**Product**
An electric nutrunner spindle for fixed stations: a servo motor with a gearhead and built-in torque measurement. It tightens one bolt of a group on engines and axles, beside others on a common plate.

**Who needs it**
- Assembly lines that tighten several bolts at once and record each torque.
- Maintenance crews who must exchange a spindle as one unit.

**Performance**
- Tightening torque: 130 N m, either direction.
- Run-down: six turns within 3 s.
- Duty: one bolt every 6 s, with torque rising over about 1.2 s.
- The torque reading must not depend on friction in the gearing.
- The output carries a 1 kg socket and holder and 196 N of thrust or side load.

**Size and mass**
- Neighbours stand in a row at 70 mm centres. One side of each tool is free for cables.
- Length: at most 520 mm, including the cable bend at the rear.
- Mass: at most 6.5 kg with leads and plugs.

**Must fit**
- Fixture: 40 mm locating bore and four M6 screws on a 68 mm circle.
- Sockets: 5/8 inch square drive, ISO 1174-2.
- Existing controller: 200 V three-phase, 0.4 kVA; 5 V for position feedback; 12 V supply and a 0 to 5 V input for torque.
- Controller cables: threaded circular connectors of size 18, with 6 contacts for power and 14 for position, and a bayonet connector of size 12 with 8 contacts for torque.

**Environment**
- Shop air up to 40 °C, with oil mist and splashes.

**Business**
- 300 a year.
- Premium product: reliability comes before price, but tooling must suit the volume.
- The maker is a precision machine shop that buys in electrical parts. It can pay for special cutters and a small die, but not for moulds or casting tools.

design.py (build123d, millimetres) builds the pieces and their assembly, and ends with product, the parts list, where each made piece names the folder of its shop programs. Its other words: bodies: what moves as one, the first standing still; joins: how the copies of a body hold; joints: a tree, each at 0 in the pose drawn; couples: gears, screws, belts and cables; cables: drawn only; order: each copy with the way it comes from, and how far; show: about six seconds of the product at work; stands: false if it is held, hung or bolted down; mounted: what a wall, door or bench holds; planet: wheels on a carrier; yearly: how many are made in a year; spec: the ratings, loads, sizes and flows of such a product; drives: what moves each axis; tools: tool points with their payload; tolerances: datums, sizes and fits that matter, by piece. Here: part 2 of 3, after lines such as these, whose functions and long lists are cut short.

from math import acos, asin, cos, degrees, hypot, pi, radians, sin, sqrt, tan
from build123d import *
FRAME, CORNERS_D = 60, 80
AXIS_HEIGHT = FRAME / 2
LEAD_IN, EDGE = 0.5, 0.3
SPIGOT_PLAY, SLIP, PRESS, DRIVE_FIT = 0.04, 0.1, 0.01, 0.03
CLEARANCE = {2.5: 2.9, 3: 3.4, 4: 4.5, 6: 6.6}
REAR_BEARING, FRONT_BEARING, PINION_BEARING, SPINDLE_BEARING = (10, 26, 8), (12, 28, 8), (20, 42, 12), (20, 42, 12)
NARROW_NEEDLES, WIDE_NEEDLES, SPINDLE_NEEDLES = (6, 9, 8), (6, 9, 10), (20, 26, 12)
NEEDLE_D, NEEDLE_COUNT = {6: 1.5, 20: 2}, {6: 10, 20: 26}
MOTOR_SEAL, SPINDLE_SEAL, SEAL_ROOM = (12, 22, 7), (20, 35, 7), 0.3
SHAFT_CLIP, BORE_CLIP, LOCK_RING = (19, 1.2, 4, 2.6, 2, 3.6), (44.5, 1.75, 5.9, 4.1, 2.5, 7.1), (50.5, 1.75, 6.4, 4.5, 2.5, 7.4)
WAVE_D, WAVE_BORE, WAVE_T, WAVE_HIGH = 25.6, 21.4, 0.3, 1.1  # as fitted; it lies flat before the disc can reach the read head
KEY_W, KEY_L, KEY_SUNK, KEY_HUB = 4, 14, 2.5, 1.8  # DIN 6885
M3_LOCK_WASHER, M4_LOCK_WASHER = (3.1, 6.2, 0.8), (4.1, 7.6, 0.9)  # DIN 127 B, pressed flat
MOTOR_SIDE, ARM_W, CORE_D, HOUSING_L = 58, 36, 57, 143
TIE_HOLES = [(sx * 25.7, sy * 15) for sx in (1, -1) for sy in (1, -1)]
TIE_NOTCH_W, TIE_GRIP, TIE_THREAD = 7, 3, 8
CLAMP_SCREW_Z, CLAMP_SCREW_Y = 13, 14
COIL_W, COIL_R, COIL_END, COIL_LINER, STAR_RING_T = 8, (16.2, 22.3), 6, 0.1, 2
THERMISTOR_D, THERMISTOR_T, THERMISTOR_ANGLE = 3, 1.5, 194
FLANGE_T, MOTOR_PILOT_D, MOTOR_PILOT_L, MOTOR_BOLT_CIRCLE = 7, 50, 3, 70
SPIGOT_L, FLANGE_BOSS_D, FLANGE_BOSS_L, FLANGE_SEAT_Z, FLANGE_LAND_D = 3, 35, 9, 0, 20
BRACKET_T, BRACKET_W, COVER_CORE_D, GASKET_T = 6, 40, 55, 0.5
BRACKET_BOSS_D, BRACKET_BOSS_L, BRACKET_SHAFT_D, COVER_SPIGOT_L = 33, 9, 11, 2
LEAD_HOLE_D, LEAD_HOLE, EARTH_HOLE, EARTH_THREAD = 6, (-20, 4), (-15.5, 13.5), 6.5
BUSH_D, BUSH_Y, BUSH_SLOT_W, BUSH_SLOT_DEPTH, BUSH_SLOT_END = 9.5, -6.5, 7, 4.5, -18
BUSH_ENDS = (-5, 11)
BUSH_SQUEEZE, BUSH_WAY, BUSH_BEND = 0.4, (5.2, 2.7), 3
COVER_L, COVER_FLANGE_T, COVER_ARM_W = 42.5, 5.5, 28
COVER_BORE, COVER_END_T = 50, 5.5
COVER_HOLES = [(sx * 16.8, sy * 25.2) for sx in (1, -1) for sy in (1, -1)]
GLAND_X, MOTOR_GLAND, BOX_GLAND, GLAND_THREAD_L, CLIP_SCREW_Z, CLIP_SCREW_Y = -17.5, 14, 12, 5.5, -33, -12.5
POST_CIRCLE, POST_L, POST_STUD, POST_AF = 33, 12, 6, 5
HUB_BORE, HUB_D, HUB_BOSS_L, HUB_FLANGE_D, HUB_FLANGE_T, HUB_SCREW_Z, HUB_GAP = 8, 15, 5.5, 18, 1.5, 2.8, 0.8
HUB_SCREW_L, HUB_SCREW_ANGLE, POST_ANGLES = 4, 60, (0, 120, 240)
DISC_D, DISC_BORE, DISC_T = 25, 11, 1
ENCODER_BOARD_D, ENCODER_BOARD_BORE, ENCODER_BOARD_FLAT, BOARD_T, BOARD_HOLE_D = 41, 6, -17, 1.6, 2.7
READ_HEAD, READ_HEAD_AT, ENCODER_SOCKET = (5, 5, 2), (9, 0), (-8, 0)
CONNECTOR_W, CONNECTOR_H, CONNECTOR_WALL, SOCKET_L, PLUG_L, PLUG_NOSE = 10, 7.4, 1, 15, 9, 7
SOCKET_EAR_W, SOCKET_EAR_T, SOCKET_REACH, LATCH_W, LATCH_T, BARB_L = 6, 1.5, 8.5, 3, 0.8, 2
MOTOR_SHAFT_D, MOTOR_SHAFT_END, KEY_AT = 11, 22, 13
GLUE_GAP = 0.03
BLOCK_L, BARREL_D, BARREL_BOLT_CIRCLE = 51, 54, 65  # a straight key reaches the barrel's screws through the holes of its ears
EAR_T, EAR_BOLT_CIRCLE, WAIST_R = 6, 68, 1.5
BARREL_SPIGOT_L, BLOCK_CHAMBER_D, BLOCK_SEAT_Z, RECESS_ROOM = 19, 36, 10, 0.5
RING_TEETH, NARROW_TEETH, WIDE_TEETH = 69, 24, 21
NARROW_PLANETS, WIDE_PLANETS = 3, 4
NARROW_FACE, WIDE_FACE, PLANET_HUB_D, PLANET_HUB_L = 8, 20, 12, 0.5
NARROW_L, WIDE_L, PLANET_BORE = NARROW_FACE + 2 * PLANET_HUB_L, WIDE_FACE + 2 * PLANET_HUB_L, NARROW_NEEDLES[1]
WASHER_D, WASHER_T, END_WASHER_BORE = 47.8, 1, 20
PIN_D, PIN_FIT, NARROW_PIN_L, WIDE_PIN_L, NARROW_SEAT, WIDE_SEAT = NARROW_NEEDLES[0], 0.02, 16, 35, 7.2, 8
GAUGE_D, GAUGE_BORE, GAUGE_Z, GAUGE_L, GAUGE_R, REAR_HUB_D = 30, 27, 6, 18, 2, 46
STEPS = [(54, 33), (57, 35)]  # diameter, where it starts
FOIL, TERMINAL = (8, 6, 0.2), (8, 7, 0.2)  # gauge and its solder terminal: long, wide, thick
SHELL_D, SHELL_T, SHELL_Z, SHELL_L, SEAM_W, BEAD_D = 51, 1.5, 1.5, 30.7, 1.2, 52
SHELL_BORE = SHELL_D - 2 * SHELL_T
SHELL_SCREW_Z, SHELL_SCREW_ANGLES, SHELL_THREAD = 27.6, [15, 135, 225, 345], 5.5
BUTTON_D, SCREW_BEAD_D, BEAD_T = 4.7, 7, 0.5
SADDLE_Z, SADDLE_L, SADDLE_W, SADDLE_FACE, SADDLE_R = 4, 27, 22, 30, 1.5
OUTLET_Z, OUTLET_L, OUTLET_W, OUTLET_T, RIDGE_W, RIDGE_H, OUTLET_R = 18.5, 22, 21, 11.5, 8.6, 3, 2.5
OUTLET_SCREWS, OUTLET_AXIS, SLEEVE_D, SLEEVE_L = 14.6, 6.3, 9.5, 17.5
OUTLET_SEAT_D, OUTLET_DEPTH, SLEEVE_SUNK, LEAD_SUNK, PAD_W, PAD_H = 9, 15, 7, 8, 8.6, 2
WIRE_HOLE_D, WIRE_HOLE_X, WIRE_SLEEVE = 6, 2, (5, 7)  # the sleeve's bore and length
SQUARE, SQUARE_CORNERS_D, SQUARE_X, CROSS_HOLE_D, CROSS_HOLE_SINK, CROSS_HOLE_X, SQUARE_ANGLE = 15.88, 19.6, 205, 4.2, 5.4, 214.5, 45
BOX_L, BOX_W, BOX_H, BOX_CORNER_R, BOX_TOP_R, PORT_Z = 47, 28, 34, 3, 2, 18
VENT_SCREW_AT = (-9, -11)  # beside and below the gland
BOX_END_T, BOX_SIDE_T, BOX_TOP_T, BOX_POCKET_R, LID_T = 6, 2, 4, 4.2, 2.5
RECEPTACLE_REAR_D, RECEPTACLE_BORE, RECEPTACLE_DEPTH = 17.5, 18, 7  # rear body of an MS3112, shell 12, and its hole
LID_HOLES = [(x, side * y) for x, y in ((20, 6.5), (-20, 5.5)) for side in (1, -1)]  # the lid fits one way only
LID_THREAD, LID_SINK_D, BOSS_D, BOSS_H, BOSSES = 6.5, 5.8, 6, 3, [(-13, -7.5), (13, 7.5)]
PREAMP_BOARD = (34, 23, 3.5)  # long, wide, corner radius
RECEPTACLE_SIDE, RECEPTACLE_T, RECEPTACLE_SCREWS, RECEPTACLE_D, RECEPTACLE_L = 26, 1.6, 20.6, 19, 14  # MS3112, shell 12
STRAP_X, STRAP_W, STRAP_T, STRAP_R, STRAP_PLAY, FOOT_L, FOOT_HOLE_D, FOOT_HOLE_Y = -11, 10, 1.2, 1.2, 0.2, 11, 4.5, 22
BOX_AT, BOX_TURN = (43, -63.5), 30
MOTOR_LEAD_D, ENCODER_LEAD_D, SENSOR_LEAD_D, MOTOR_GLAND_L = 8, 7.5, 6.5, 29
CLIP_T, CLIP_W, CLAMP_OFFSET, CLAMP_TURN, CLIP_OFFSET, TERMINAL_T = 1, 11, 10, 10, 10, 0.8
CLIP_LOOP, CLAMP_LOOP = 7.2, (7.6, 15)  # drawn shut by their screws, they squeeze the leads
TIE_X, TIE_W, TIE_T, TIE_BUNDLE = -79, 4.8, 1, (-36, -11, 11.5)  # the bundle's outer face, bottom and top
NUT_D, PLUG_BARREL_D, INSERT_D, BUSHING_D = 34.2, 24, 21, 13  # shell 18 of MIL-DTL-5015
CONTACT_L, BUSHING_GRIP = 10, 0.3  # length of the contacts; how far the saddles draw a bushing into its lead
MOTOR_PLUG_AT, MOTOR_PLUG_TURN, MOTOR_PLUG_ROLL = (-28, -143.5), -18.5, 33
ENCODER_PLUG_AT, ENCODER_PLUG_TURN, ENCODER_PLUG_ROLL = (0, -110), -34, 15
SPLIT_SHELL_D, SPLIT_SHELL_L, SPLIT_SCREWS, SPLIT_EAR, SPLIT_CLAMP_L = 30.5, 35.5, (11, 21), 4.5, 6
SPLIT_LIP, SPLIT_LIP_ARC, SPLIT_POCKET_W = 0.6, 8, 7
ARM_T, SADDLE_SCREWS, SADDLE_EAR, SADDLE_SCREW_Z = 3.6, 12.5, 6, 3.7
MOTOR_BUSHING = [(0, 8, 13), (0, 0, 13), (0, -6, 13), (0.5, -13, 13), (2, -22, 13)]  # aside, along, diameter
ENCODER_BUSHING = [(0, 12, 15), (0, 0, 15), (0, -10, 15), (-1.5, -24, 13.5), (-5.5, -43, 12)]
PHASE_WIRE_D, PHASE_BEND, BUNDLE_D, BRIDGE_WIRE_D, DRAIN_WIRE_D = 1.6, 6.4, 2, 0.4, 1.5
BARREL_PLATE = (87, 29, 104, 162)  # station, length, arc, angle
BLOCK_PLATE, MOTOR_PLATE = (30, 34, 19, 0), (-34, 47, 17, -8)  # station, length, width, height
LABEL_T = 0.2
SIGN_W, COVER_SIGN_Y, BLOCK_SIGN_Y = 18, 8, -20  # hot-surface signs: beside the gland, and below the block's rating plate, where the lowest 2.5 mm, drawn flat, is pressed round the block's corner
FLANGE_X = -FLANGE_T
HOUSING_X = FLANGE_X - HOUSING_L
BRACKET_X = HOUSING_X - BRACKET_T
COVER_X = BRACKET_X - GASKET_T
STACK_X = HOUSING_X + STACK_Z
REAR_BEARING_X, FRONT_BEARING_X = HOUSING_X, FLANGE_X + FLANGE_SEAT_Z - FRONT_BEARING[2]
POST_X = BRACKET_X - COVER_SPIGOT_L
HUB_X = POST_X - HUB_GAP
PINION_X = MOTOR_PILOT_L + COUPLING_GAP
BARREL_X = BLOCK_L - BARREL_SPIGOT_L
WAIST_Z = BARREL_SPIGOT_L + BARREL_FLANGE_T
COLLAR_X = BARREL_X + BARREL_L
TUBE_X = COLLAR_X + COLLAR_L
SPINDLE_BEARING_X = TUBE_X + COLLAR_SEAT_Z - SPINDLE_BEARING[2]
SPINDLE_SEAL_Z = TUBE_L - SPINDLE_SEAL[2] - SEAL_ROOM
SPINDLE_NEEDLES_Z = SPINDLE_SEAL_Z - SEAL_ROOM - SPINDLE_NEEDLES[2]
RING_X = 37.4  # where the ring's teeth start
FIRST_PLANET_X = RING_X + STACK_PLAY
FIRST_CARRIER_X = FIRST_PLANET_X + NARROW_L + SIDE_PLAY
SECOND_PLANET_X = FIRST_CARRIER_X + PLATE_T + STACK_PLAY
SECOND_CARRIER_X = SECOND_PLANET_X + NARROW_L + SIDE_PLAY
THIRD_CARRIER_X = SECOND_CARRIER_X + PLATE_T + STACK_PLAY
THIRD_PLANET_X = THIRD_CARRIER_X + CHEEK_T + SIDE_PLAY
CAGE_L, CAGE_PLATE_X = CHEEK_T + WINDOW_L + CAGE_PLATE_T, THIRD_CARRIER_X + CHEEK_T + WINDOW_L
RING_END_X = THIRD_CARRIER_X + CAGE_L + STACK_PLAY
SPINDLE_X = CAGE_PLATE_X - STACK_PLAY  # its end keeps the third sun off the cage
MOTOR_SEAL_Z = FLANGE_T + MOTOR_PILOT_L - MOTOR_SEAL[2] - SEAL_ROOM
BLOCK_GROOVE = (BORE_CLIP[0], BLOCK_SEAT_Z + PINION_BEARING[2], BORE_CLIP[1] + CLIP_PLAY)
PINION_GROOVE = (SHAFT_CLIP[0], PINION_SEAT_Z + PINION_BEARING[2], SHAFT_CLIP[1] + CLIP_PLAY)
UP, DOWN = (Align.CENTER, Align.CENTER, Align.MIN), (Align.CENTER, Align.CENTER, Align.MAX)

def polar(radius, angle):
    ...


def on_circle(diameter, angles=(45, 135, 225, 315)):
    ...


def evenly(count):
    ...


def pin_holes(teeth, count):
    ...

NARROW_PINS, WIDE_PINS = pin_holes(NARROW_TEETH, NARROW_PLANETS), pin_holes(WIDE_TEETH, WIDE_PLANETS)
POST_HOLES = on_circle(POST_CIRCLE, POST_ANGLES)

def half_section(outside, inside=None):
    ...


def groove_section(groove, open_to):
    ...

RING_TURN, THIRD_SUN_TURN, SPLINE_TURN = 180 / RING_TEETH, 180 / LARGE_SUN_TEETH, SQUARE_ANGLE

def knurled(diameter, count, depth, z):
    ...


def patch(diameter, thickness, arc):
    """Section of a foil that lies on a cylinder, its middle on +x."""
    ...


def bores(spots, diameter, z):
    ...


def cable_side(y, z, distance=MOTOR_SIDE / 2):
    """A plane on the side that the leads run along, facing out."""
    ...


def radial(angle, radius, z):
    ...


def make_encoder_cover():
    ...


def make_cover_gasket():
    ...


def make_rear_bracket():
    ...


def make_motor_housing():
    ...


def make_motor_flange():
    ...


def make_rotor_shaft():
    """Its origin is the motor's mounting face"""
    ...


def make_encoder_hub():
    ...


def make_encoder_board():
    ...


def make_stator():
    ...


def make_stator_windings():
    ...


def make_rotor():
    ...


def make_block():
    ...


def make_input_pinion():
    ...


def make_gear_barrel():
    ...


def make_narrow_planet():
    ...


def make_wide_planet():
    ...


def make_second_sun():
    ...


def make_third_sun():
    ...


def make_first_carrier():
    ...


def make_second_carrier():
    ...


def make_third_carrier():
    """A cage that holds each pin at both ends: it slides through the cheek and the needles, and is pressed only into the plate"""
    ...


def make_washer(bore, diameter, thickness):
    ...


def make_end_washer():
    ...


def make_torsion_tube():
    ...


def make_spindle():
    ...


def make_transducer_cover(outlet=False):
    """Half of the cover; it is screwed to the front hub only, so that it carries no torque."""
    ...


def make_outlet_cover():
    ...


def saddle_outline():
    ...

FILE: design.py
def saddle_pad():
    with BuildSketch(cable_side(0, OUTLET_Z - SADDLE_Z + (SLEEVE_SUNK - OUTLET_L) / 2, SADDLE_FACE)) as pad:
        Rectangle(SLEEVE_SUNK, PAD_W)
    return pad.sketch


def make_outlet_saddle():
    with BuildPart() as saddle:
        extrude(saddle_outline(), SADDLE_L, dir=(0, 0, 1))
        with Locations(cable_side(0, OUTLET_Z - SADDLE_Z, SADDLE_FACE)):
            with GridLocations(0, OUTLET_SCREWS, 1, 2):
                Hole(3 / 2, SADDLE_W / 2)
            with Locations((WIRE_HOLE_X, 0)):
                Hole(WIRE_HOLE_D / 2, SADDLE_W / 2)
        extrude(saddle_pad(), PAD_H)
    return saddle.part


def outlet_outline():
    with BuildSketch() as plan:
        RectangleRounded(OUTLET_L, OUTLET_W, OUTLET_R)
    return plan.sketch


def outlet_slot():
    """It opens the lead's seat to the underside and ends over the wires' hole."""
    with BuildSketch() as slot:
        with Locations((WIRE_HOLE_X - OUTLET_L / 2, 0)):
            SlotCenterToCenter(OUTLET_L, OUTLET_SEAT_D)
    return slot.sketch


MOUTH = Plane((-OUTLET_L / 2, 0, OUTLET_AXIS), z_dir=(-1, 0, 0))


def make_outlet_block():
    """It stands on z = 0, and the lead leaves toward -x."""
    with BuildPart() as block:
        extrude(outlet_outline(), OUTLET_T)
        Box(OUTLET_L, RIDGE_W, OUTLET_T + RIDGE_H, align=UP)
        with GridLocations(0, OUTLET_SCREWS, 1, 2):
            Hole(CLEARANCE[3] / 2)
        with Locations(MOUTH):
            Hole(OUTLET_SEAT_D / 2, OUTLET_DEPTH)
        extrude(outlet_slot(), OUTLET_AXIS, mode=Mode.SUBTRACT)
    return block.part


def make_outlet_potting():
    """It fills the outlet block behind the sleeve and beds the end of the jacket and its cores"""
    start, end = SLEEVE_SUNK - OUTLET_L / 2, LEAD_SUNK - OUTLET_L / 2
    with BuildPart() as potting:
        extrude(outlet_slot(), OUTLET_AXIS)
        with Locations(MOUTH):
            Cylinder(OUTLET_SEAT_D / 2, OUTLET_DEPTH, align=DOWN)
        split(bisect_by=Plane.YZ.offset(start))
        with Locations(MOUTH):
            Hole(SENSOR_LEAD_D / 2, LEAD_SUNK)
        with BuildSketch(Plane((end, 0, OUTLET_AXIS), z_dir=(1, 0, 0))):
            Circle(BUNDLE_D / 2)
        revolve(axis=Axis((end, 0, 0), (0, 1, 0)), revolution_arc=90, mode=Mode.SUBTRACT)
    return potting.part


def make_cover_sealant():
    """Seams and end beads; it also beds the cover's rear end on the rear hub, softly, so that the cover takes no torque."""
    rear, front = SHELL_Z, SHELL_Z + SHELL_L
    with BuildPart() as sealant:
        with BuildSketch(Plane.XY.offset(rear)):
            Circle(SHELL_D / 2)
            Circle(SHELL_BORE / 2, mode=Mode.SUBTRACT)
            Rectangle(SEAM_W, BEAD_D, mode=Mode.INTERSECT)
        extrude(amount=SHELL_L)
        revolve(half_section([(BEAD_D, 0), (BEAD_D, rear, EDGE), (SHELL_BORE, rear), (SHELL_BORE, GAUGE_Z)], [(REAR_HUB_D, 0), (REAR_HUB_D, GAUGE_Z)]), Axis.Z)
        revolve(half_section([(BEAD_D, front), (BEAD_D, STEPS[0][1], EDGE)], [(SHELL_BORE, front), (SHELL_BORE, STEPS[0][1])]), Axis.Z)
    return sealant.part


def make_screw_sealant():
    """The bead round the head of a cover screw, which stands on z = 0."""
    with BuildPart() as bead:
        revolve(half_section([(SCREW_BEAD_D, -BEAD_T), (SCREW_BEAD_D, BEAD_T, EDGE)], [(BUTTON_D, -BEAD_T), (BUTTON_D, BEAD_T)]), Axis.Z)
        with Locations((0, 0, -SHELL_D / 2)):
            Cylinder(SHELL_D / 2, SHELL_L, rotation=(0, 90, 0), mode=Mode.SUBTRACT)
    return bead.part


def make_foil(diameter, length, arc, thickness):
    with BuildPart() as foil:
        extrude(patch(diameter, thickness, arc), length / 2, both=True)
    return foil.part


def make_rating_plate(length, width):
    with BuildPart() as plate:
        with BuildSketch():
            RectangleRounded(length, width, 1.5)
        extrude(amount=LABEL_T)
    return plate.part


# ---------------------------------------------------------------- preamplifier

PORT_SCREWS = [(sy * RECEPTACLE_SCREWS / 2, sz * RECEPTACLE_SCREWS / 2) for sy in (1, -1) for sz in (1, -1)]
RECEPTACLE_FACE = Plane((BOX_L / 2, 0, PORT_Z), x_dir=(0, 1, 0), z_dir=(1, 0, 0))
GLAND_FACE = Plane((-BOX_L / 2, 0, PORT_Z), x_dir=(0, 1, 0), z_dir=(-1, 0, 0))
VENT_FACE = Plane(GLAND_FACE.origin + (0, *VENT_SCREW_AT), z_dir=GLAND_FACE.z_dir)


def box_outline():
    with BuildSketch() as plan:
        RectangleRounded(BOX_L, BOX_W, BOX_CORNER_R)
    return plan.sketch


def box_pocket():
    with BuildSketch() as plan:
        RectangleRounded(BOX_L - 2 * BOX_END_T, BOX_W - 2 * BOX_SIDE_T, BOX_POCKET_R)
    return plan.sketch


def make_preamplifier_case():
    with BuildPart() as case:
        extrude(Pos(Z=LID_T) * box_outline(), BOX_H - LID_T)
        fillet(case.edges().group_by(Axis.Z)[-1], BOX_TOP_R)
        extrude(box_pocket(), BOX_H - BOX_TOP_T, mode=Mode.SUBTRACT)
        extrude(bores(LID_HOLES, 2.5, LID_T), LID_THREAD, mode=Mode.SUBTRACT)
        with Locations((STRAP_X, 0, BOX_H)):
            Hole(3 / 2, BOX_TOP_T)
        with Locations(GLAND_FACE):
            Hole(BOX_GLAND / 2, BOX_END_T)  # M12 x 1.5
        with Locations(VENT_FACE):
            CounterSinkHole(2.5 / 2, LID_SINK_D / 2, BOX_END_T + BOX_POCKET_R, 90)
        with Locations(RECEPTACLE_FACE):
            Hole(RECEPTACLE_BORE / 2, RECEPTACLE_DEPTH)
            with Locations(*PORT_SCREWS):
                Hole(2.5 / 2, BOX_END_T + BOX_POCKET_R)
    return case.part


def make_preamplifier_lid():
    with BuildPart() as lid:
        extrude(box_outline(), LID_T)
        extrude(bores(BOSSES, BOSS_D, LID_T), BOSS_H)
        with Locations(*BOSSES):
            Hole(2.5 / 2)
        with Locations(*[Plane((x, y, 0), z_dir=(0, 0, -1)) for x, y in LID_HOLES]):
            CounterSinkHole(CLEARANCE[2.5] / 2, LID_SINK_D / 2, LID_T, 90)
    return lid.part


def make_preamplifier_board():
    with BuildPart() as board:
        with BuildSketch():
            RectangleRounded(*PREAMP_BOARD)
            with Locations(*BOSSES):
                Circle(BOARD_HOLE_D / 2, mode=Mode.SUBTRACT)
        extrude(amount=BOARD_T)
    return board.part


def make_preamplifier_strap():
    side, top, foot = BOX_W / 2 + STRAP_PLAY + STRAP_T / 2, BOX_H + STRAP_T / 2, STRAP_T / 2
    with BuildPart() as strap:
        with BuildSketch(Plane.YZ):
            with BuildLine():
                FilletPolyline((-side - FOOT_L, foot), (-side, foot), (-side, top), (side, top), (side, foot), (side + FOOT_L, foot), radius=STRAP_R + STRAP_T / 2)
                offset(amount=STRAP_T / 2, side=Side.BOTH, kind=Kind.ARC)
            make_face()
            Rectangle(2 * (side + FOOT_L), 4 * BOX_H, mode=Mode.INTERSECT)
        extrude(amount=STRAP_W / 2, both=True)
        Hole(CLEARANCE[3] / 2)
        with GridLocations(0, 2 * FOOT_HOLE_Y, 1, 2):
            Hole(FOOT_HOLE_D / 2)
    return strap.part


def make_receptacle():
    with BuildPart() as receptacle:
        with BuildSketch():
            RectangleRounded(RECEPTACLE_SIDE, RECEPTACLE_SIDE, 2.7)
            with Locations(*PORT_SCREWS):
                Circle(CLEARANCE[2.5] / 2, mode=Mode.SUBTRACT)
        extrude(amount=RECEPTACLE_T)
        Cylinder(RECEPTACLE_REAR_D / 2, BOX_END_T, align=DOWN)
        revolve(half_section([(16, RECEPTACLE_T), (16, 5), (RECEPTACLE_D, 5), (RECEPTACLE_D, RECEPTACLE_L, 1)], [(14, RECEPTACLE_T), (14, RECEPTACLE_L)]), Axis.Z)
        extrude(bores(on_circle(8.5, range(0, 360, 45)), 1, RECEPTACLE_T), 8)
    return receptacle.part


# ---------------------------------------------------------------- standard parts


def make_socket_screw(d, length, head, socket):
    """head: its turned profile, as diameters and heights; socket: across flats and depth."""
    with BuildPart() as screw:
        revolve(half_section([(d, -length, 0.12 * d), (d, head[0][1])] + head), Axis.Z)
        with BuildSketch(Plane.XY.offset(head[-1][1])):
            RegularPolygon(socket[0] / 2, 6, major_radius=False)
        extrude(amount=-socket[1], mode=Mode.SUBTRACT)
    return screw.part


def make_cap_screw(d, length):
    head_d, key = {3: (5.5, 2.5), 4: (7, 3), 6: (10, 5)}[d]
    return make_socket_screw(d, length, [(head_d, 0), (head_d, d, 0.1 * d)], (key, 0.55 * d))


def make_button_screw():
    return make_socket_screw(2.5, 6, [(BUTTON_D, 0), (BUTTON_D, 0.25), (4, 0.85), (2.3, 1.4)], (1.5, 0.9))


def make_countersunk_screw(length):
    return make_socket_screw(2.5, length, [(2.52, -1.54), (5.6, 0)], (1.5, 1.1))


def make_set_screw():
    return make_socket_screw(3, HUB_SCREW_L, [(2.6, 0)], (1.5, 1.5))


def make_pan_screw(d, length):
    head_d, head_h = {2.5: (5, 2.1), 3: (5.6, 2.4), 4: (8, 3.1)}[d]
    with BuildPart() as screw:
        revolve(half_section([(d, -length, 0.12 * d), (d, 0), (head_d, 0), (head_d, head_h)]), Axis.Z)
        fillet(screw.edges().filter_by(GeomType.CIRCLE).sort_by(Axis.Z)[-1], 0.55 * head_h)
        with Locations((0, 0, head_h)), PolarLocations(0, 2, angular_range=180):
            Box(0.5 * head_d, 0.11 * head_d, head_h, mode=Mode.SUBTRACT)
    return screw.part


def make_dowel(d, length):
    with BuildPart() as pin:
        revolve(half_section([(0.9 * d, 0), (d, 0.18 * d), (d, length, 0.1)]), Axis.Z)
    return pin.part


def make_key():
    with BuildPart() as key:
        with BuildSketch():
            SlotOverall(KEY_L, KEY_W)
        extrude(amount=KEY_W)
        chamfer(key.edges().group_by(Axis.Z)[0] + key.edges().group_by(Axis.Z)[-1], 0.2)
    return key.part


def bearing_split(size):
    return size[0] + 0.32 * (size[1] - size[0])


def ball_track(size, play=0):
    with BuildSketch(Plane.XZ) as track:
        with Locations(((size[0] + size[1]) / 4, size[2] / 2)):
            Circle(0.15 * (size[1] - size[0]) + play)
    return track.sketch


def make_inner_ring(size):
    with BuildPart() as ring:
        revolve(half_section([(bearing_split(size), 0), (bearing_split(size), size[2])], [(size[0], 0, EDGE), (size[0], size[2], EDGE)]), Axis.Z)
        revolve(ball_track(size, 0.02), Axis.Z, mode=Mode.SUBTRACT)
    return ring.part


def make_outer_ring(size):
    """With its balls and shields."""
    with BuildPart() as ring:
        revolve(half_section([(size[1], 0, EDGE), (size[1], size[2], EDGE)], [(bearing_split(size) + 0.1, 0), (bearing_split(size) + 0.1, size[2])]), Axis.Z)
        for z in (0, size[2] - 0.4):
            revolve(groove_section((size[1] - 0.3 * (size[1] - size[0]), z, 0.4), size[0]), Axis.Z, mode=Mode.SUBTRACT)
        revolve(ball_track(size), Axis.Z)
    return ring.part


def make_needle_cup(size):
    bore, outside, width = size
    wall = (outside - bore) / 2 - NEEDLE_D[bore]
    with BuildPart() as cup:
        Cylinder(outside / 2, width)
        fillet(cup.edges().filter_by(GeomType.CIRCLE), 0.8 * wall)
        Cylinder(outside / 2 - wall, width - 2 * wall, mode=Mode.SUBTRACT)
        Cylinder(bore / 2 + 0.2 * NEEDLE_D[bore], width, mode=Mode.SUBTRACT)
    return Pos(0, 0, width / 2) * cup.part


def make_needles(size):
    bore, outside, width = size
    needle = NEEDLE_D[bore]
    middle, room = (bore + needle) / 2, width - (outside - bore) + 2 * needle
    with BuildPart() as needles:
        Cylinder(middle + 0.25 * needle, room - 0.2)
        Cylinder(middle - 0.2 * needle, room, mode=Mode.SUBTRACT)
        with PolarLocations(middle, NEEDLE_COUNT[bore]):
            Cylinder(needle / 2 - 0.01, room - 0.4 * needle - 0.6)
    return Pos(0, 0, width / 2) * needles.part


def make_shaft_seal(size):
    """The air side lies on z = 0."""
    r, room, w = size[0] / 2, (size[1] - size[0]) / 2, size[2]
    ring = [(0.93, 0), (1, 0.1), (1, 0.9), (0.93, 1), (0.76, 1), (0.72, 0.95), (0.72, 0.28)]
    lip = [(0.3, 0.28), (0.25, 0.42), (0.3, 0.56), (0.3, 0.76), (0.36, 0.8), (0.36, 0.88), (0.3, 0.95), (0.23, 0.95), (0, 0.72), (0.205, 0.28), (0.22, 0)]
    with BuildPart() as seal:
        with BuildSketch(Plane.XZ):
            Polygon(*[(r + a * room, b * w) for a, b in ring], *[(r + a * w, b * w) for a, b in lip], align=None)
            with Locations((r + 0.34 * w, 0.66 * w)):
                Circle(0.07 * w)  # garter spring
        revolve(axis=Axis.Z)
    return seal.part


def make_shaft_circlip(size):
    groove, thickness, lug, back, hole, gap = size
    inner, across = groove / 2, (gap + lug) / 2
    with BuildPart() as ring:
        with BuildSketch():
            with Locations((0, 0.2 * back)):
                Circle(inner + 0.8 * back)
            with Locations((-across, -0.6 * inner), (across, -0.6 * inner)):
                Rectangle(lug, inner + lug, align=(Align.CENTER, Align.MAX))
            Circle(inner + lug, mode=Mode.INTERSECT)
            Circle(inner, mode=Mode.SUBTRACT)
            Rectangle(gap, inner + 2 * lug, align=(Align.CENTER, Align.MAX), mode=Mode.SUBTRACT)
            with Locations(*[(side * across, -sqrt((inner + lug - hole) ** 2 - across**2)) for side in (-1, 1)]):
                Circle(hole / 2, mode=Mode.SUBTRACT)
        extrude(amount=thickness)
    return ring.part


def make_bore_circlip(size):
    groove, thickness, lug, back, hole, gap = size
    outer = groove / 2
    turn = degrees(asin((gap / 2 + hole) / (outer - lug + hole)))
    with BuildPart() as ring:
        with BuildSketch():
            Circle(outer + back)
            with Locations((0, -0.2 * back)):
                Circle(outer - 0.8 * back, mode=Mode.SUBTRACT)
            with PolarLocations(outer, 2, 270 - turn, 4 * turn):
                Rectangle(2 * lug, 2.2 * hole)
            Circle(outer, mode=Mode.INTERSECT)
            Rectangle(gap, groove, align=(Align.CENTER, Align.MAX), mode=Mode.SUBTRACT)
            with PolarLocations(outer - lug + hole, 2, 270 - turn, 4 * turn):
                Circle(hole / 2, mode=Mode.SUBTRACT)
        extrude(amount=thickness)
    return ring.part


def make_wave_washer():
    wave = (WAVE_HIGH - WAVE_T) / 2
    rims = [Edge.make_spline([(*polar(d / 2, a), wave + wave * cos(radians(3 * a))) for a in range(0, 360, 10)], periodic=True) for d in (WAVE_BORE, WAVE_D)]
    with BuildPart() as washer:
        extrude(Face.make_surface_from_curves(*rims), WAVE_T, dir=(0, 0, 1))
    return washer.part


def make_board_post():
    with BuildPart() as post:
        with BuildSketch():
            RegularPolygon(POST_AF / 2, 6, major_radius=False, rotation=30)
        extrude(amount=POST_L)
        Cylinder(2.5 / 2, POST_STUD, align=DOWN)
        with Locations((0, 0, POST_L)):
            Hole(2.5 / 2, POST_AF)
    return post.part


def make_read_head():
    with BuildPart() as head:
        Box(*READ_HEAD, align=DOWN)
    return head.part


SOCKET_MOUTH = Plane((-SOCKET_REACH, (SOCKET_L - PLUG_L) / 2, SOCKET_EAR_T - CONNECTOR_H / 2), x_dir=(-1, 0, 0), z_dir=(0, 1, 0))


def connector_nose(play=0):
    """One corner is cut off as a key."""
    with BuildSketch(SOCKET_MOUTH) as nose:
        Rectangle(CONNECTOR_W - 2 * CONNECTOR_WALL + 2 * play, CONNECTOR_H - 2 * CONNECTOR_WALL + 2 * play)
        chamfer(nose.vertices().group_by(Axis.X)[0].sort_by(Axis.Y)[0], CONNECTOR_WALL)
    return nose.sketch


def make_phase_socket():
    """Its ear lies on z = 0, and the plug comes from +y"""
    with BuildPart() as socket:
        with BuildSketch():
            Circle(SOCKET_EAR_W / 2)
            Rectangle(SOCKET_REACH, SOCKET_EAR_W, align=(Align.MAX, Align.CENTER))
            Circle(CLEARANCE[2.5] / 2, mode=Mode.SUBTRACT)
        extrude(amount=SOCKET_EAR_T)
        with Locations(SOCKET_MOUTH):
            Box(CONNECTOR_W, CONNECTOR_H, SOCKET_L, align=DOWN)
            with Locations((CONNECTOR_W / 2, 0, -BARB_L)):  # barb for the latch
                Cone(LATCH_T, 0, BARB_L, align=UP)
        extrude(connector_nose(SLIP), -PLUG_NOSE, mode=Mode.SUBTRACT)
    return socket.part


def make_phase_plug():
    """Placed as its socket"""
    with BuildPart() as plug:
        extrude(connector_nose(), -PLUG_NOSE)
        with Locations(SOCKET_MOUTH):
            Box(CONNECTOR_W, CONNECTOR_H, PLUG_L, align=UP)
            with Locations((CONNECTOR_W / 2 + LATCH_T, 0, -BARB_L - LATCH_T)):  # latch: arm, hook and root
                Box(LATCH_T, LATCH_W, PLUG_L, align=(Align.MIN, Align.CENTER, Align.MIN))
                Box(LATCH_T - SLIP, LATCH_W, LATCH_T, align=(Align.MAX, Align.CENTER, Align.MIN))
                with Locations((0, 0, PLUG_NOSE)):
                    Box(LATCH_T, LATCH_W, LATCH_T, align=(Align.MAX, Align.CENTER, Align.MIN))
    return plug.part


def make_thermistor():
    with BuildPart() as thermistor:
        Cylinder(THERMISTOR_D / 2, THERMISTOR_T, align=UP)
    return thermistor.part


def make_gland(d, across, hexagon, height, cable, ribs):
    """Body, seal and dome nut as one; the thread points to -z."""
    with BuildPart() as gland:
        revolve(half_section([(d, -GLAND_THREAD_L, 0.7), (d, 0), (across - 1, 0), (across - 1, hexagon + 1.5), (across, hexagon + 1.5), (across, height)]), Axis.Z)
        fillet(gland.edges().filter_by(GeomType.CIRCLE).sort_by(Axis.Z)[-1], 0.2 * across)
        with BuildSketch():
            RegularPolygon(across / 2, 6, major_radius=False, rotation=30)
        extrude(amount=hexagon)
        with BuildSketch(Plane.XY.offset(hexagon + 1.5)):
            if ribs:
                with PolarLocations(across / 2, ribs):
                    Rectangle(1.6, 2)
            else:
                RegularPolygon(across / 2 + 0.1, 6, major_radius=False, rotation=30)
        extrude(amount=0.62 * (height - hexagon - 1.5))
        Hole(cable / 2 + SLIP)
    return gland.part

def make_p_clip(across, high, reach, screw):
    """The legs lie on z = 0 round the screw; the loop is reach toward -y, and the leads run along x."""
    with BuildPart() as clip:
        with BuildSketch(Plane.YZ):
            with Locations((-reach, CLIP_T + high / 2)):
                RectangleRounded(across + 2 * CLIP_T, high + 2 * CLIP_T, across / 2 + CLIP_T - 0.01)
            Rectangle(reach, 2 * CLIP_T, align=(Align.MAX, Align.MIN))
            with Locations((-reach, CLIP_T + high / 2)):
                RectangleRounded(across, high, across / 2 - 0.01, mode=Mode.SUBTRACT)
        extrude(amount=CLIP_W / 2, both=True)
        Cylinder(CLIP_W / 2 - 0.5, 2 * CLIP_T, align=UP)
        Hole(CLEARANCE[screw] / 2, 2 * CLIP_T)
    return clip.part


def make_ring_terminal(screw, barrel_d, barrel_l, upright=False):
    """The barrel lies along +x, or is bent upright."""
    reach = screw + 1.5
    with BuildPart() as terminal:
        with BuildSketch():
            Circle(screw - 0.2)
            Rectangle(reach + 0.5, 0.8 * barrel_d, align=(Align.MIN, Align.CENTER))
            Circle(screw / 2 + 0.15, mode=Mode.SUBTRACT)
        extrude(amount=TERMINAL_T)
        with BuildSketch(Plane((reach + barrel_d / 4, 0, 0)) if upright else Plane((reach, 0, barrel_d / 2), z_dir=(1, 0, 0))):
            Circle(barrel_d / 2)
            Circle(barrel_d / 2 - 0.6, mode=Mode.SUBTRACT)
        extrude(amount=barrel_l)
    return terminal.part


def make_cable_tie():
    arm, side, (out, low, high) = ARM_W / 2, MOTOR_SIDE / 2, TIE_BUNDLE
    loop = [(side, -arm), (side, arm), (arm, side), (-arm, side), (-side, arm), (out, high), (out, low), (-side, -arm), (-arm, -side), (arm, -side)]
    with BuildPart() as tie:
        with BuildSketch():
            Polygon(*loop, align=None)
            offset(amount=TIE_T)
            Polygon(*loop, align=None, mode=Mode.SUBTRACT)
        extrude(amount=TIE_W / 2, both=True)
        with Locations(Location((out + 0.8, low - 5.2, 0), 45)):  # ratchet head and the stub of the tail
            Box(5.4, 6, 7.9)
            Box(7, TIE_T, TIE_W, align=(Align.MAX, Align.CENTER, Align.CENTER))
    return tie.part


def make_lead_bush():
    """Right-angle bush, moulded round the encoder lead's jacket and cores and placed as the rear bracket. The cover squeezes its stem in the bracket's slot."""
    out, (rear, front), middle = -MOTOR_SIDE / 2 - BUSH_D / 2, BUSH_ENDS, BUSH_SLOT_DEPTH / 2
    with BuildPart() as bush:
        extrude(bores([(out, BUSH_Y)], BUSH_D, rear), front - rear)
        fillet(bush.edges().filter_by(GeomType.CIRCLE).sort_by(Axis.Z)[-1], 0.4 * BUSH_D)
        with Locations((out, BUSH_Y, middle)):
            Box(-out - COVER_BORE / 2, BUSH_SLOT_W + BUSH_SQUEEZE, BUSH_SLOT_DEPTH + BUSH_SQUEEZE, align=(Align.MIN, Align.CENTER, Align.CENTER))
        extrude(bores([(out, BUSH_Y)], ENCODER_LEAD_D, rear), middle - BUSH_BEND - rear, mode=Mode.SUBTRACT)
        with BuildSketch(Plane((out + BUSH_BEND, BUSH_Y, middle), x_dir=(0, 1, 0), z_dir=(1, 0, 0))) as cores:
            SlotOverall(*BUSH_WAY)
        extrude(amount=BUSH_D, mode=Mode.SUBTRACT)
        revolve(cores.sketch, Axis((out + BUSH_BEND, 0, middle - BUSH_BEND), (0, -1, 0)), 90, mode=Mode.SUBTRACT)
    return bush.part


def make_wire_bush(hole, length):
    """Its flange lies on z = 0"""
    with BuildPart() as bush:
        revolve(half_section([(hole, -length, EDGE), (hole, 0), (hole + 1, 0), (hole + 1, 0.8)], [(hole - 1.2, -length), (hole - 1.2, 0.8)]), Axis.Z)
    return bush.part


def make_outlet_sleeve():
    with BuildPart() as sleeve:
        revolve(half_section([(SLEEVE_D, -SLEEVE_SUNK), (SLEEVE_D, SLEEVE_L, LEAD_IN)], [(SENSOR_LEAD_D, -SLEEVE_SUNK), (SENSOR_LEAD_D, SLEEVE_L)]), Axis.Z)
    return sleeve.part


def make_outlet_sealant():
    """The bead round the foot of the outlet block and round the sleeve, placed as the block."""
    with BuildPart() as bead:
        with BuildSketch():
            RectangleRounded(OUTLET_L + 2 * BEAD_T, OUTLET_W + 2 * BEAD_T, OUTLET_R + BEAD_T)
            add(outlet_outline(), mode=Mode.SUBTRACT)
        extrude(amount=2 * BEAD_T)
        with BuildSketch(MOUTH):
            Circle(OUTLET_AXIS - SLIP)
            Circle(SLEEVE_D / 2, mode=Mode.SUBTRACT)
        extrude(amount=3)
        chamfer(bead.edges().group_by(Axis.X)[0].sort_by(SortBy.RADIUS)[-1], 1)
    return bead.part


# ---------------------------------------------------------------- plugs: z runs from the cable clamp to the contacts


def make_plug_barrel(start, end):
    with BuildPart() as barrel:
        revolve(half_section([(PLUG_BARREL_D, start), (PLUG_BARREL_D, end, EDGE)], [(INSERT_D, start), (INSERT_D, end)]), Axis.Z)
        with Locations((PLUG_BARREL_D / 2, 0, end)):  # keyway
            Box(1.6, 2, 8, align=DOWN, mode=Mode.SUBTRACT)
    return barrel.part


def make_plug_insert(start, end, contacts, contact_d, pins=False):
    """The motor's plug has pins, so that the controller's live cable ends in sockets"""
    with BuildPart() as insert:
        revolve(half_section([(INSERT_D, start), (INSERT_D, end - 1 - pins * CONTACT_L)]), Axis.Z)
        extrude(bores(contacts, contact_d, end - 1), -CONTACT_L, mode=Mode.ADD if pins else Mode.SUBTRACT)
    return insert.part


def make_motor_plug_nut():
    with BuildPart() as nut:
        revolve(half_section([(32.5, 36.3, LEAD_IN), (32.5, 50, LEAD_IN)], [(PLUG_BARREL_D, 36.3), (PLUG_BARREL_D, 38), (28.6, 38), (28.6, 50)]), Axis.Z)
        extrude(knurled(NUT_D, 48, 0.3, 37), 8.5)
        extrude(bores([(0, 0)], 28.6, 38), 12, mode=Mode.SUBTRACT)
        Hole(PLUG_BARREL_D / 2)
    return nut.part


def make_motor_plug_shell():
    """Both halves of the split shell, with their seam and its lip, screw pockets and cable clamp."""
    outside = [(SPLIT_SHELL_D - 4, 0), (SPLIT_SHELL_D - 0.8, 2.5), (SPLIT_SHELL_D, 22), (SPLIT_SHELL_D, 29.5, LEAD_IN), (SPLIT_SHELL_D - 2, 29.5), (SPLIT_SHELL_D - 2, SPLIT_SHELL_L)]
    inside = [(BUSHING_D, 0), (BUSHING_D, 8), (BUSHING_D + 2, 8), (BUSHING_D + 2, 26), (PLUG_BARREL_D, 26), (PLUG_BARREL_D, SPLIT_SHELL_L)]
    with BuildPart() as shell:
        revolve(half_section(outside, inside), Axis.Z)
        for start in (90 - SPLIT_LIP_ARC, 270):
            revolve(Rot(Z=start) * half_section([(d + 2 * SPLIT_LIP, *rest) for d, *rest in outside], inside), Axis.Z, SPLIT_LIP_ARC)
        with GridLocations(0, SPLIT_SHELL_D, 1, 2):
            Box(0.8, 2.4, 2 * SPLIT_SHELL_L, mode=Mode.SUBTRACT)
        for side in (1, -1):
            seat = Plane((side * SPLIT_EAR, 0, SPLIT_SCREWS[1]), x_dir=(0, 1, 0), z_dir=(side, 0, 0))
            with BuildSketch(seat), GridLocations(2 * SPLIT_SCREWS[0] + SPLIT_POCKET_W, 0, 2, 1):
                SlotOverall(2 * SPLIT_POCKET_W, SPLIT_POCKET_W)
            extrude(amount=SPLIT_SHELL_D, mode=Mode.SUBTRACT)
            with Locations(seat), GridLocations(2 * SPLIT_SCREWS[0], 0, 2, 1):
                Hole(3 / 2, SPLIT_EAR)
        with Locations((0, 0, SPLIT_CLAMP_L / 2)), GridLocations(0, 2 * SPLIT_SCREWS[0], 1, 2):
            with Locations((SPLIT_SHELL_D / 2 + SPLIT_EAR, 0, 0)):
                Box(SPLIT_SHELL_D, 8, SPLIT_CLAMP_L, mode=Mode.SUBTRACT)
            Cylinder(3 / 2, SPLIT_SHELL_D, rotation=(0, 90, 0), mode=Mode.SUBTRACT)
        with BuildSketch():  # one half ends in a slim saddle
            Rectangle(SPLIT_SHELL_D, SPLIT_SHELL_D, align=(Align.MAX, Align.CENTER))
            Rectangle(2 * SPLIT_EAR, SPLIT_SHELL_D, mode=Mode.SUBTRACT)
            Circle(BUSHING_D / 2 + 2, mode=Mode.SUBTRACT)
        extrude(amount=SPLIT_CLAMP_L, mode=Mode.SUBTRACT)
    return shell.part


def make_encoder_plug_nut():
    with BuildPart() as nut:
        revolve(half_section([(NUT_D, 43, LEAD_IN), (NUT_D, 45.2, LEAD_IN), (32, 45.2), (32, 60.5, LEAD_IN)]), Axis.Z)
        for z in (49.5, 55.5):
            extrude(knurled(NUT_D - 0.4, 60, 0.25, z), 4)
        extrude(bores([(0, 0)], 28.6, 46), 15, mode=Mode.SUBTRACT)
        Hole(PLUG_BARREL_D / 2)
    return nut.part


def make_encoder_plug_shell():
    with BuildPart() as shell:
        revolve(half_section([(27, 24), (27, 40), (26, 40), (26, 42.6)]), Axis.Z)
        extrude(knurled(28.8, 54, 0.25, 30.5), 8.5)
        Hole(PLUG_BARREL_D / 2)
    return shell.part


def make_encoder_plug_clamp():
    """Clamp nut with two arms, and the two saddles that the screws draw onto the bushing."""
    with BuildPart() as clamp:
        revolve(half_section([(29.5, 11.5, 2), (29.5, 24)]), Axis.Z)
        Box(ARM_T, 31, 24, align=UP)
        for side in (1, -1):
            with BuildSketch(Plane.XY.offset(0.5)):
                Circle(BUSHING_D / 2 + 4)
                RectangleRounded(2 * SADDLE_EAR, 2 * SADDLE_SCREWS + 6.4, 1.5)
                Rectangle(ARM_T + 0.8, 40, mode=Mode.SUBTRACT)
                split(bisect_by=Plane.YZ, keep=Keep.TOP if side > 0 else Keep.BOTTOM)
            extrude(amount=6.4)
        with Locations((0, 0, SADDLE_SCREW_Z)), GridLocations(0, 2 * SADDLE_SCREWS, 1, 2):
            Cylinder(2.4, ARM_T + 2, rotation=(0, 90, 0))
            Cylinder(3 / 2, 30, rotation=(0, 90, 0), mode=Mode.SUBTRACT)
        Hole(BUSHING_D / 2 + 1)
    return clamp.part


def make_plug_bushing(rows, lead_d):
    """It is bent a little by its lead, and grips it under the saddles."""
    with BuildPart() as bushing:
        for bore in (None, lead_d + 1.2):
            for x, z, d in rows:
                with BuildSketch(Plane((x, 0, z))):
                    Circle((bore or d) / 2)
            loft(mode=Mode.SUBTRACT if bore else Mode.ADD)
        with BuildSketch():
            Circle(BUSHING_D / 2 - 1)
            Circle((lead_d - BUSHING_GRIP) / 2, mode=Mode.SUBTRACT)
        extrude(amount=SPLIT_CLAMP_L)
    return bushing.part


# ---------------------------------------------------------------- places

TOOL = Location(Plane((0, 0, AXIS_HEIGHT), x_dir=(0, 1, 0), z_dir=(1, 0, 0)))
BOX = Location((*BOX_AT, 0), BOX_TURN)
LYING = Location(Plane((0, 0, NUT_D / 2), x_dir=(0, 1, 0), z_dir=(1, 0, 0)))
MOTOR_PLUG = Location((*MOTOR_PLUG_AT, 0), MOTOR_PLUG_TURN) * LYING * Rot(Z=MOTOR_PLUG_ROLL)
ENCODER_PLUG = Location((*ENCODER_PLUG_AT, 0), ENCODER_PLUG_TURN) * LYING * Rot(Z=ENCODER_PLUG_ROLL)
OUTLET = TOOL * Location(cable_side(0, TUBE_X + OUTLET_Z, SADDLE_FACE))
OUTLET_MOUTH = OUTLET * Location(MOUTH)
CLAMP = TOOL * Location(cable_side(CLAMP_SCREW_Y, HOUSING_X + CLAMP_SCREW_Z))
CLIP = TOOL * Location(cable_side(CLIP_SCREW_Y, COVER_X + CLIP_SCREW_Z))
SCREEN_TERMINAL = OUTLET * Pos(0, OUTLET_SCREWS / 2, OUTLET_T) * Rot(Z=135)
FRAME_TERMINAL = CLAMP * Pos(Z=2 * CLIP_T) * Rot(Z=193)
ENCODER_BOARD_X = POST_X - POST_L
STAR_RING_X, STAR_RING_R = STACK_X + 1 - COIL_END - STAR_RING_T, sum(COIL_R) / 2
GAUGE_X, GAUGE_ANGLES, CROSSED_GAUGE_ANGLES = TUBE_X + GAUGE_Z + GAUGE_L / 2, (45, 225), (135, 315)


def at(x, spot=(0, 0), turn=0):
    """On the tool's axis at station x, or beside it."""
    return TOOL * Pos(*spot, x) * Rot(Z=turn)


def rearward(x, spot=(0, 0), turn=0):
    return at(x, spot, turn) * Rot(X=180)


def arc_of(width):
    return degrees(2 * width / GAUGE_D)


def in_mesh(x, teeth, count):
    """The places of a stage's planets, each turned into the teeth of sun and ring."""
    return [at(x, pin, (180 - angle * (RING_TEETH - teeth)) / teeth) for pin, angle in zip(pin_holes(teeth, count), evenly(count))]


EARTH_TERMINAL, ENCODER_BOARD = rearward(POST_X, EARTH_HOLE, 240), rearward(ENCODER_BOARD_X)
PHASE_SOCKET = rearward(ENCODER_BOARD_X - BOARD_T - POST_L, POST_HOLES[0])


if __name__ == "__main__":
    cap_m3x10, cap_m3x16, cap_m4x16, cap_m6x14 = (make_cap_screw(*size) for size in ((3, 10), (3, 16), (4, 16), (6, 14)))
    pan_m25x6, pan_m25x10, pan_m3x6, pan_m3x8, pan_m3x16, pan_m4x10 = (make_pan_screw(*size) for size in ((2.5, 6), (2.5, 10), (3, 6), (3, 8), (3, 16), (4, 10)))
    narrow_planet, narrow_pin, narrow_needles = make_narrow_planet(), make_dowel(PIN_D, NARROW_PIN_L), make_needles(NARROW_NEEDLES)
    wide_planet, wide_pin, wide_needles = make_wide_planet(), make_dowel(PIN_D, WIDE_PIN_L), make_needles(WIDE_NEEDLES)
    end_washer, lock_ring, shaft_clip, bore_clip, post = make_end_washer(), make_bore_circlip(LOCK_RING), make_shaft_circlip(SHAFT_CLIP), make_bore_circlip(BORE_CLIP), make_board_post()
    gauge, button_screw, screw_bead = make_foil(GAUGE_D, FOIL[0], arc_of(FOIL[1]), FOIL[2]), make_button_screw(), make_screw_sealant()
    lid_screw, lock_washer, hot_sign = make_countersunk_screw(8), make_washer(*M3_LOCK_WASHER), make_rating_plate(SIGN_W, SIGN_W)
    narrow_planets = in_mesh(FIRST_PLANET_X, NARROW_TEETH, NARROW_PLANETS) + in_mesh(SECOND_PLANET_X, NARROW_TEETH, NARROW_PLANETS)
    wide_planets = in_mesh(THIRD_PLANET_X, WIDE_TEETH, WIDE_PLANETS)
    cover_screws = [at(TUBE_X) * Location(radial(angle, SHELL_D / 2, SHELL_SCREW_Z)) for angle in SHELL_SCREW_ANGLES]
    assembly = Compound(children=[
        at(HOUSING_X) * make_motor_housing(),  # Motor housing-1
        at(FLANGE_X) * make_motor_flange(),  # Motor flange-1
        at(BRACKET_X) * make_rear_bracket(),  # Rear bracket-1
        at(COVER_X) * make_cover_gasket(),  # Cover gasket-1
        at(COVER_X) * make_encoder_cover(),  # Encoder cover-1
        at(STACK_X) * make_stator(),  # Stator-1
        at(STACK_X) * make_stator_windings(),  # Stator windings-1
        rearward(STAR_RING_X, polar(STAR_RING_R, THERMISTOR_ANGLE)) * make_thermistor(),  # Winding thermistor-1
        at(STACK_X) * make_rotor(),  # Rotor-1
        at(0) * make_rotor_shaft(),  # Rotor shaft-1
        at(0) * Location(radial(0, MOTOR_SHAFT_D / 2 - KEY_SUNK, KEY_AT)) * make_key(),  # Key-1
        at(REAR_BEARING_X) * make_inner_ring(REAR_BEARING),  # Rear bearing inner ring-1
        at(REAR_BEARING_X) * make_outer_ring(REAR_BEARING),  # Rear bearing outer ring-1
        at(REAR_BEARING_X - WAVE_HIGH) * make_wave_washer(),  # Wave washer-1
        at(FRONT_BEARING_X) * make_inner_ring(FRONT_BEARING),  # Front bearing inner ring-1
        at(FRONT_BEARING_X) * make_outer_ring(FRONT_BEARING),  # Front bearing outer ring-1
        at(FLANGE_X + MOTOR_SEAL_Z) * make_shaft_seal(MOTOR_SEAL),  # Motor seal-1
        *[rearward(HOUSING_X - TIE_GRIP, hole) * cap_m3x10 for hole in TIE_HOLES],  # Bracket screw
        *[at(FLANGE_X + TIE_GRIP, hole) * cap_m3x10 for hole in TIE_HOLES],  # Bracket screw
        *[rearward(COVER_X - COVER_FLANGE_T, hole) * pan_m25x10 for hole in COVER_HOLES],  # Cover screw
        rearward(HUB_X, turn=HUB_SCREW_ANGLE) * make_encoder_hub(),  # Encoder hub-1
        at(HUB_X - HUB_SCREW_Z) * Location(radial(HUB_SCREW_ANGLE, (HUB_BORE - GLUE_GAP) / 2 + HUB_SCREW_L, 0)) * make_set_screw(),  # Hub set screw-1
        rearward(HUB_X - HUB_BOSS_L - HUB_FLANGE_T) * make_washer(DISC_BORE, DISC_D, DISC_T),  # Encoder disc-1
        *[rearward(POST_X, hole, angle) * post for hole, angle in zip(POST_HOLES, POST_ANGLES)],  # Board post
        rearward(ENCODER_BOARD_X - BOARD_T, POST_HOLES[0]) * post,  # Board post-4
        ENCODER_BOARD * make_encoder_board(),  # Encoder board-1
        rearward(ENCODER_BOARD_X, READ_HEAD_AT) * make_read_head(),  # Encoder read head-1
        *[rearward(ENCODER_BOARD_X - BOARD_T, hole) * pan_m25x6 for hole in POST_HOLES[1:]],  # Board screw
        PHASE_SOCKET * make_phase_socket(),  # Phase socket-1
        PHASE_SOCKET * make_phase_plug(),  # Phase plug-1
        PHASE_SOCKET * Pos(Z=SOCKET_EAR_T) * pan_m25x6,  # Socket screw-1
        rearward(POST_X, LEAD_HOLE) * make_wire_bush(LEAD_HOLE_D, COVER_SPIGOT_L + BRACKET_T + SPIGOT_L),  # Phase wire bush-1
        EARTH_TERMINAL * make_ring_terminal(3, 3.2, 7, upright=True),  # Earth terminal-1
        rearward(POST_X - TERMINAL_T, EARTH_HOLE) * lock_washer,  # Earth spring washer-1
        rearward(POST_X - TERMINAL_T - M3_LOCK_WASHER[2], EARTH_HOLE) * pan_m3x6,  # Earth screw-1
        rearward(COVER_X - COVER_L, (GLAND_X, 0)) * make_gland(MOTOR_GLAND, 16, 13, MOTOR_GLAND_L, MOTOR_LEAD_D, 8),  # Motor gland-1
        at(BRACKET_X) * make_lead_bush(),  # Encoder lead bush-1
        CLIP * Rot(Z=180) * make_p_clip(CLIP_LOOP, CLIP_LOOP, CLIP_OFFSET, 3),  # Encoder lead clip-1
        CLIP * Pos(Z=2 * CLIP_T) * pan_m3x6,  # Clip screw-1
        CLAMP * Rot(Z=CLAMP_TURN) * make_p_clip(*CLAMP_LOOP, CLAMP_OFFSET + LEAD_IN, 4),  # Lead clamp-1
        FRAME_TERMINAL * make_ring_terminal(4, 3.8, 7.5),  # Frame terminal-1
        CLAMP * Pos(Z=2 * CLIP_T + TERMINAL_T) * make_washer(*M4_LOCK_WASHER),  # Clamp spring washer-1
        CLAMP * Pos(Z=2 * CLIP_T + TERMINAL_T + M4_LOCK_WASHER[2]) * pan_m4x10,  # Clamp screw-1
        at(TIE_X) * make_cable_tie(),  # Cable tie-1
        TOOL * Location(cable_side(MOTOR_PLATE[3], MOTOR_PLATE[0])) * make_rating_plate(*MOTOR_PLATE[1:3]),  # Motor rating plate-1
        rearward(COVER_X - COVER_L, (COVER_SIGN_Y, 0)) * hot_sign,  # Hot sign-1
        *[rearward(FLANGE_X, hole) * cap_m4x16 for hole in on_circle(MOTOR_BOLT_CIRCLE)],  # Motor screw
        at(0) * make_block(),  # Block-1
        TOOL * Location(cable_side(BLOCK_PLATE[3], BLOCK_PLATE[0], FRAME / 2)) * make_rating_plate(*BLOCK_PLATE[1:3]),  # Block rating plate-1
        TOOL * Location(cable_side(BLOCK_SIGN_Y, BLOCK_PLATE[0], FRAME / 2)) * hot_sign,  # Hot sign-2
        at(PINION_X) * make_input_pinion(),  # Input pinion-1
        at(BLOCK_SEAT_Z) * make_inner_ring(PINION_BEARING),  # Pinion bearing inner ring-1
        at(BLOCK_SEAT_Z) * make_outer_ring(PINION_BEARING),  # Pinion bearing outer ring-1
        at(PINION_X + PINION_GROOVE[1]) * shaft_clip,  # Pinion circlip-1
        at(BLOCK_GROOVE[1], turn=180) * bore_clip,  # Block circlip-1
        at(BARREL_X) * make_gear_barrel(),  # Gear barrel-1
        at(BARREL_PLATE[0], turn=BARREL_PLATE[3]) * make_foil(BARREL_D, *BARREL_PLATE[1:3], LABEL_T),  # Barrel rating plate-1
        *[at(BARREL_X + WAIST_Z, hole) * cap_m3x10 for hole in on_circle(BARREL_BOLT_CIRCLE)],  # Barrel screw
        *[at(x) * end_washer for x in (RING_X - WASHER_T, RING_END_X)],  # End washer
        *[at(x) * lock_ring for x in (RING_X - WASHER_T - LOCK_RING[1], RING_END_X + WASHER_T)],  # Lock ring
        at(FIRST_CARRIER_X) * make_first_carrier(),  # First carrier-1
        at(FIRST_CARRIER_X) * make_second_sun(),  # Second sun-1
        at(SECOND_CARRIER_X) * make_second_carrier(),  # Second carrier-1
        at(SECOND_CARRIER_X, turn=THIRD_SUN_TURN) * make_third_sun(),  # Third sun-1
        at(THIRD_CARRIER_X) * make_third_carrier(),  # Third carrier-1
        *[place * narrow_planet for place in narrow_planets],  # Narrow planet
        *[place * Pos(Z=PLANET_HUB_L) * narrow_needles for place in narrow_planets],  # Narrow planet needles
        *[rearward(x + NARROW_SEAT, pin) * narrow_pin for x in (FIRST_CARRIER_X, SECOND_CARRIER_X) for pin in NARROW_PINS],  # Narrow planet pin
        *[place * wide_planet for place in wide_planets],  # Wide planet
        *[place * Pos(Z=z) * wide_needles for z in (PLANET_HUB_L, WIDE_L / 2) for place in wide_planets],  # Wide planet needles
        *[rearward(CAGE_PLATE_X + WIDE_SEAT, pin) * wide_pin for pin in WIDE_PINS],  # Wide planet pin
        *[rearward(COLLAR_X - EAR_T, hole) * cap_m6x14 for hole in on_circle(EAR_BOLT_CIRCLE)],  # Flange screw
        at(TUBE_X) * make_torsion_tube(),  # Torsion tube-1
        *[at(GAUGE_X, turn=angle) * gauge for angle in GAUGE_ANGLES],  # Strain gauge
        *[at(GAUGE_X, turn=angle) * gauge for angle in CROSSED_GAUGE_ANGLES],  # Crossed strain gauge
        at(GAUGE_X, turn=180) * make_foil(GAUGE_D, TERMINAL[0], arc_of(TERMINAL[1]), TERMINAL[2]),  # Gauge terminal-1
        at(TUBE_X + SHELL_Z) * make_outlet_cover(),  # Outlet cover-1
        at(TUBE_X + SHELL_Z, turn=180) * make_transducer_cover(),  # Transducer cover-1
        *[place * button_screw for place in cover_screws],  # Transducer cover screw
        *[place * screw_bead for place in cover_screws],  # Screw sealant
        at(TUBE_X) * make_cover_sealant(),  # Cover sealant-1
        at(TUBE_X + SADDLE_Z) * make_outlet_saddle(),  # Outlet saddle-1
        OUTLET * Pos(WIRE_HOLE_X, 0, -WIRE_SLEEVE[1]) * make_washer(WIRE_SLEEVE[0], WIRE_HOLE_D, WIRE_SLEEVE[1]),  # Gauge wire sleeve-1
        OUTLET * make_outlet_block(),  # Outlet block-1
        SCREEN_TERMINAL * make_ring_terminal(3, 3.8, 9),  # Screen terminal-1
        *[OUTLET * Pos(0, side * OUTLET_SCREWS / 2, OUTLET_T + TERMINAL_T * (side > 0)) * cap_m3x16 for side in (1, -1)],  # Outlet screw
        OUTLET_MOUTH * make_outlet_sleeve(),  # Outlet sleeve-1
        OUTLET * make_outlet_potting(),  # Outlet potting-1
        OUTLET * make_outlet_sealant(),  # Outlet sealant-1
        at(SPINDLE_X, turn=SQUARE_ANGLE) * make_spindle(),  # Spindle-1
        at(SPINDLE_BEARING_X) * make_inner_ring(SPINDLE_BEARING),  # Spindle bearing inner ring-1
        at(SPINDLE_BEARING_X) * make_outer_ring(SPINDLE_BEARING),  # Spindle bearing outer ring-1
        at(SPINDLE_BEARING_X - SHAFT_CLIP[1]) * shaft_clip,  # Spindle circlip-1
        at(SPINDLE_BEARING_X - BORE_CLIP[1], turn=180) * bore_clip,  # Collar circlip-1
        at(TUBE_X + SPINDLE_NEEDLES_Z) * make_needle_cup(SPINDLE_NEEDLES),  # Spindle needle cup-1
        at(TUBE_X + SPINDLE_NEEDLES_Z) * make_needles(SPINDLE_NEEDLES),  # Spindle needles-1
        rearward(TUBE_X + SPINDLE_SEAL_Z + SPINDLE_SEAL[2]) * make_shaft_seal(SPINDLE_SEAL),  # Spindle seal-1
        BOX * make_preamplifier_case(),  # Preamplifier case-1
        BOX * make_preamplifier_lid(),  # Preamplifier lid-1
        BOX * Pos(Z=LID_T + BOSS_H) * make_preamplifier_board(),  # Preamplifier board-1
        *[BOX * Pos(*boss, LID_T + BOSS_H + BOARD_T) * pan_m25x6 for boss in BOSSES],  # Board screw
        *[BOX * Pos(*hole) * Rot(X=180) * lid_screw for hole in LID_HOLES],  # Lid screw
        BOX * Pos(STRAP_X, 0) * make_preamplifier_strap(),  # Preamplifier strap-1
        BOX * Pos(STRAP_X, 0, BOX_H + STRAP_T) * lock_washer,  # Strap spring washer-1
        BOX * Pos(STRAP_X, 0, BOX_H + STRAP_T + M3_LOCK_WASHER[2]) * pan_m3x6,  # Strap screw-1
        BOX * Location(RECEPTACLE_FACE) * make_receptacle(),  # Receptacle-1
        *[BOX * Location(RECEPTACLE_FACE) * Pos(*hole, RECEPTACLE_T) * pan_m25x6 for hole in PORT_SCREWS],  # Receptacle screw
        BOX * Location(GLAND_FACE) * make_gland(BOX_GLAND, 14, 4.6, 18, SENSOR_LEAD_D, 0),  # Preamplifier gland-1
        BOX * Location(VENT_FACE) * make_countersunk_screw(6),  # Vent screw-1
        MOTOR_PLUG * make_motor_plug_shell(),  # Motor plug shell-1
        MOTOR_PLUG * make_motor_plug_nut(),  # Motor plug nut-1
        MOTOR_PLUG * make_plug_barrel(26, 53.5),  # Motor plug barrel-1
        MOTOR_PLUG * make_plug_insert(26, 53.5, on_circle(11, evenly(5)) + [(0, 0)], 1.6, pins=True),  # Motor plug insert-1
        MOTOR_PLUG * make_plug_bushing(MOTOR_BUSHING, MOTOR_LEAD_D),  # Motor plug bushing-1
        *[MOTOR_PLUG * Location(Plane((-SPLIT_EAR, side * SPLIT_SCREWS[0], z), z_dir=(-1, 0, 0))) * pan_m3x8 for z in (SPLIT_SCREWS[1], SPLIT_CLAMP_L / 2) for side in (1, -1)],  # Motor plug screw
        ENCODER_PLUG * make_encoder_plug_clamp(),  # Encoder plug clamp-1
        ENCODER_PLUG * make_encoder_plug_shell(),  # Encoder plug shell-1
        ENCODER_PLUG * make_encoder_plug_nut(),  # Encoder plug nut-1
        ENCODER_PLUG * make_plug_barrel(30, 65.5),  # Encoder plug barrel-1
        ENCODER_PLUG * make_plug_insert(30, 65.5, on_circle(14, range(0, 360, 36)) + on_circle(6), 1.6),  # Encoder plug insert-1
        ENCODER_PLUG * make_plug_bushing(ENCODER_BUSHING, ENCODER_LEAD_D),  # Encoder plug bushing-1
        *[ENCODER_PLUG * Location(Plane((side * SADDLE_EAR, side * SADDLE_SCREWS, SADDLE_SCREW_Z), z_dir=(side, 0, 0))) * pan_m3x16 for side in (1, -1)],  # Encoder plug screw
    ])


# ---------------------------------------------------------------- product

BLACK, BLACKENED, OLIVE, RUBBER, CORES = "#2c303c paint", "blackened steel", "#737a63 paint", "black rubber", "#c9c4b4 plastic"
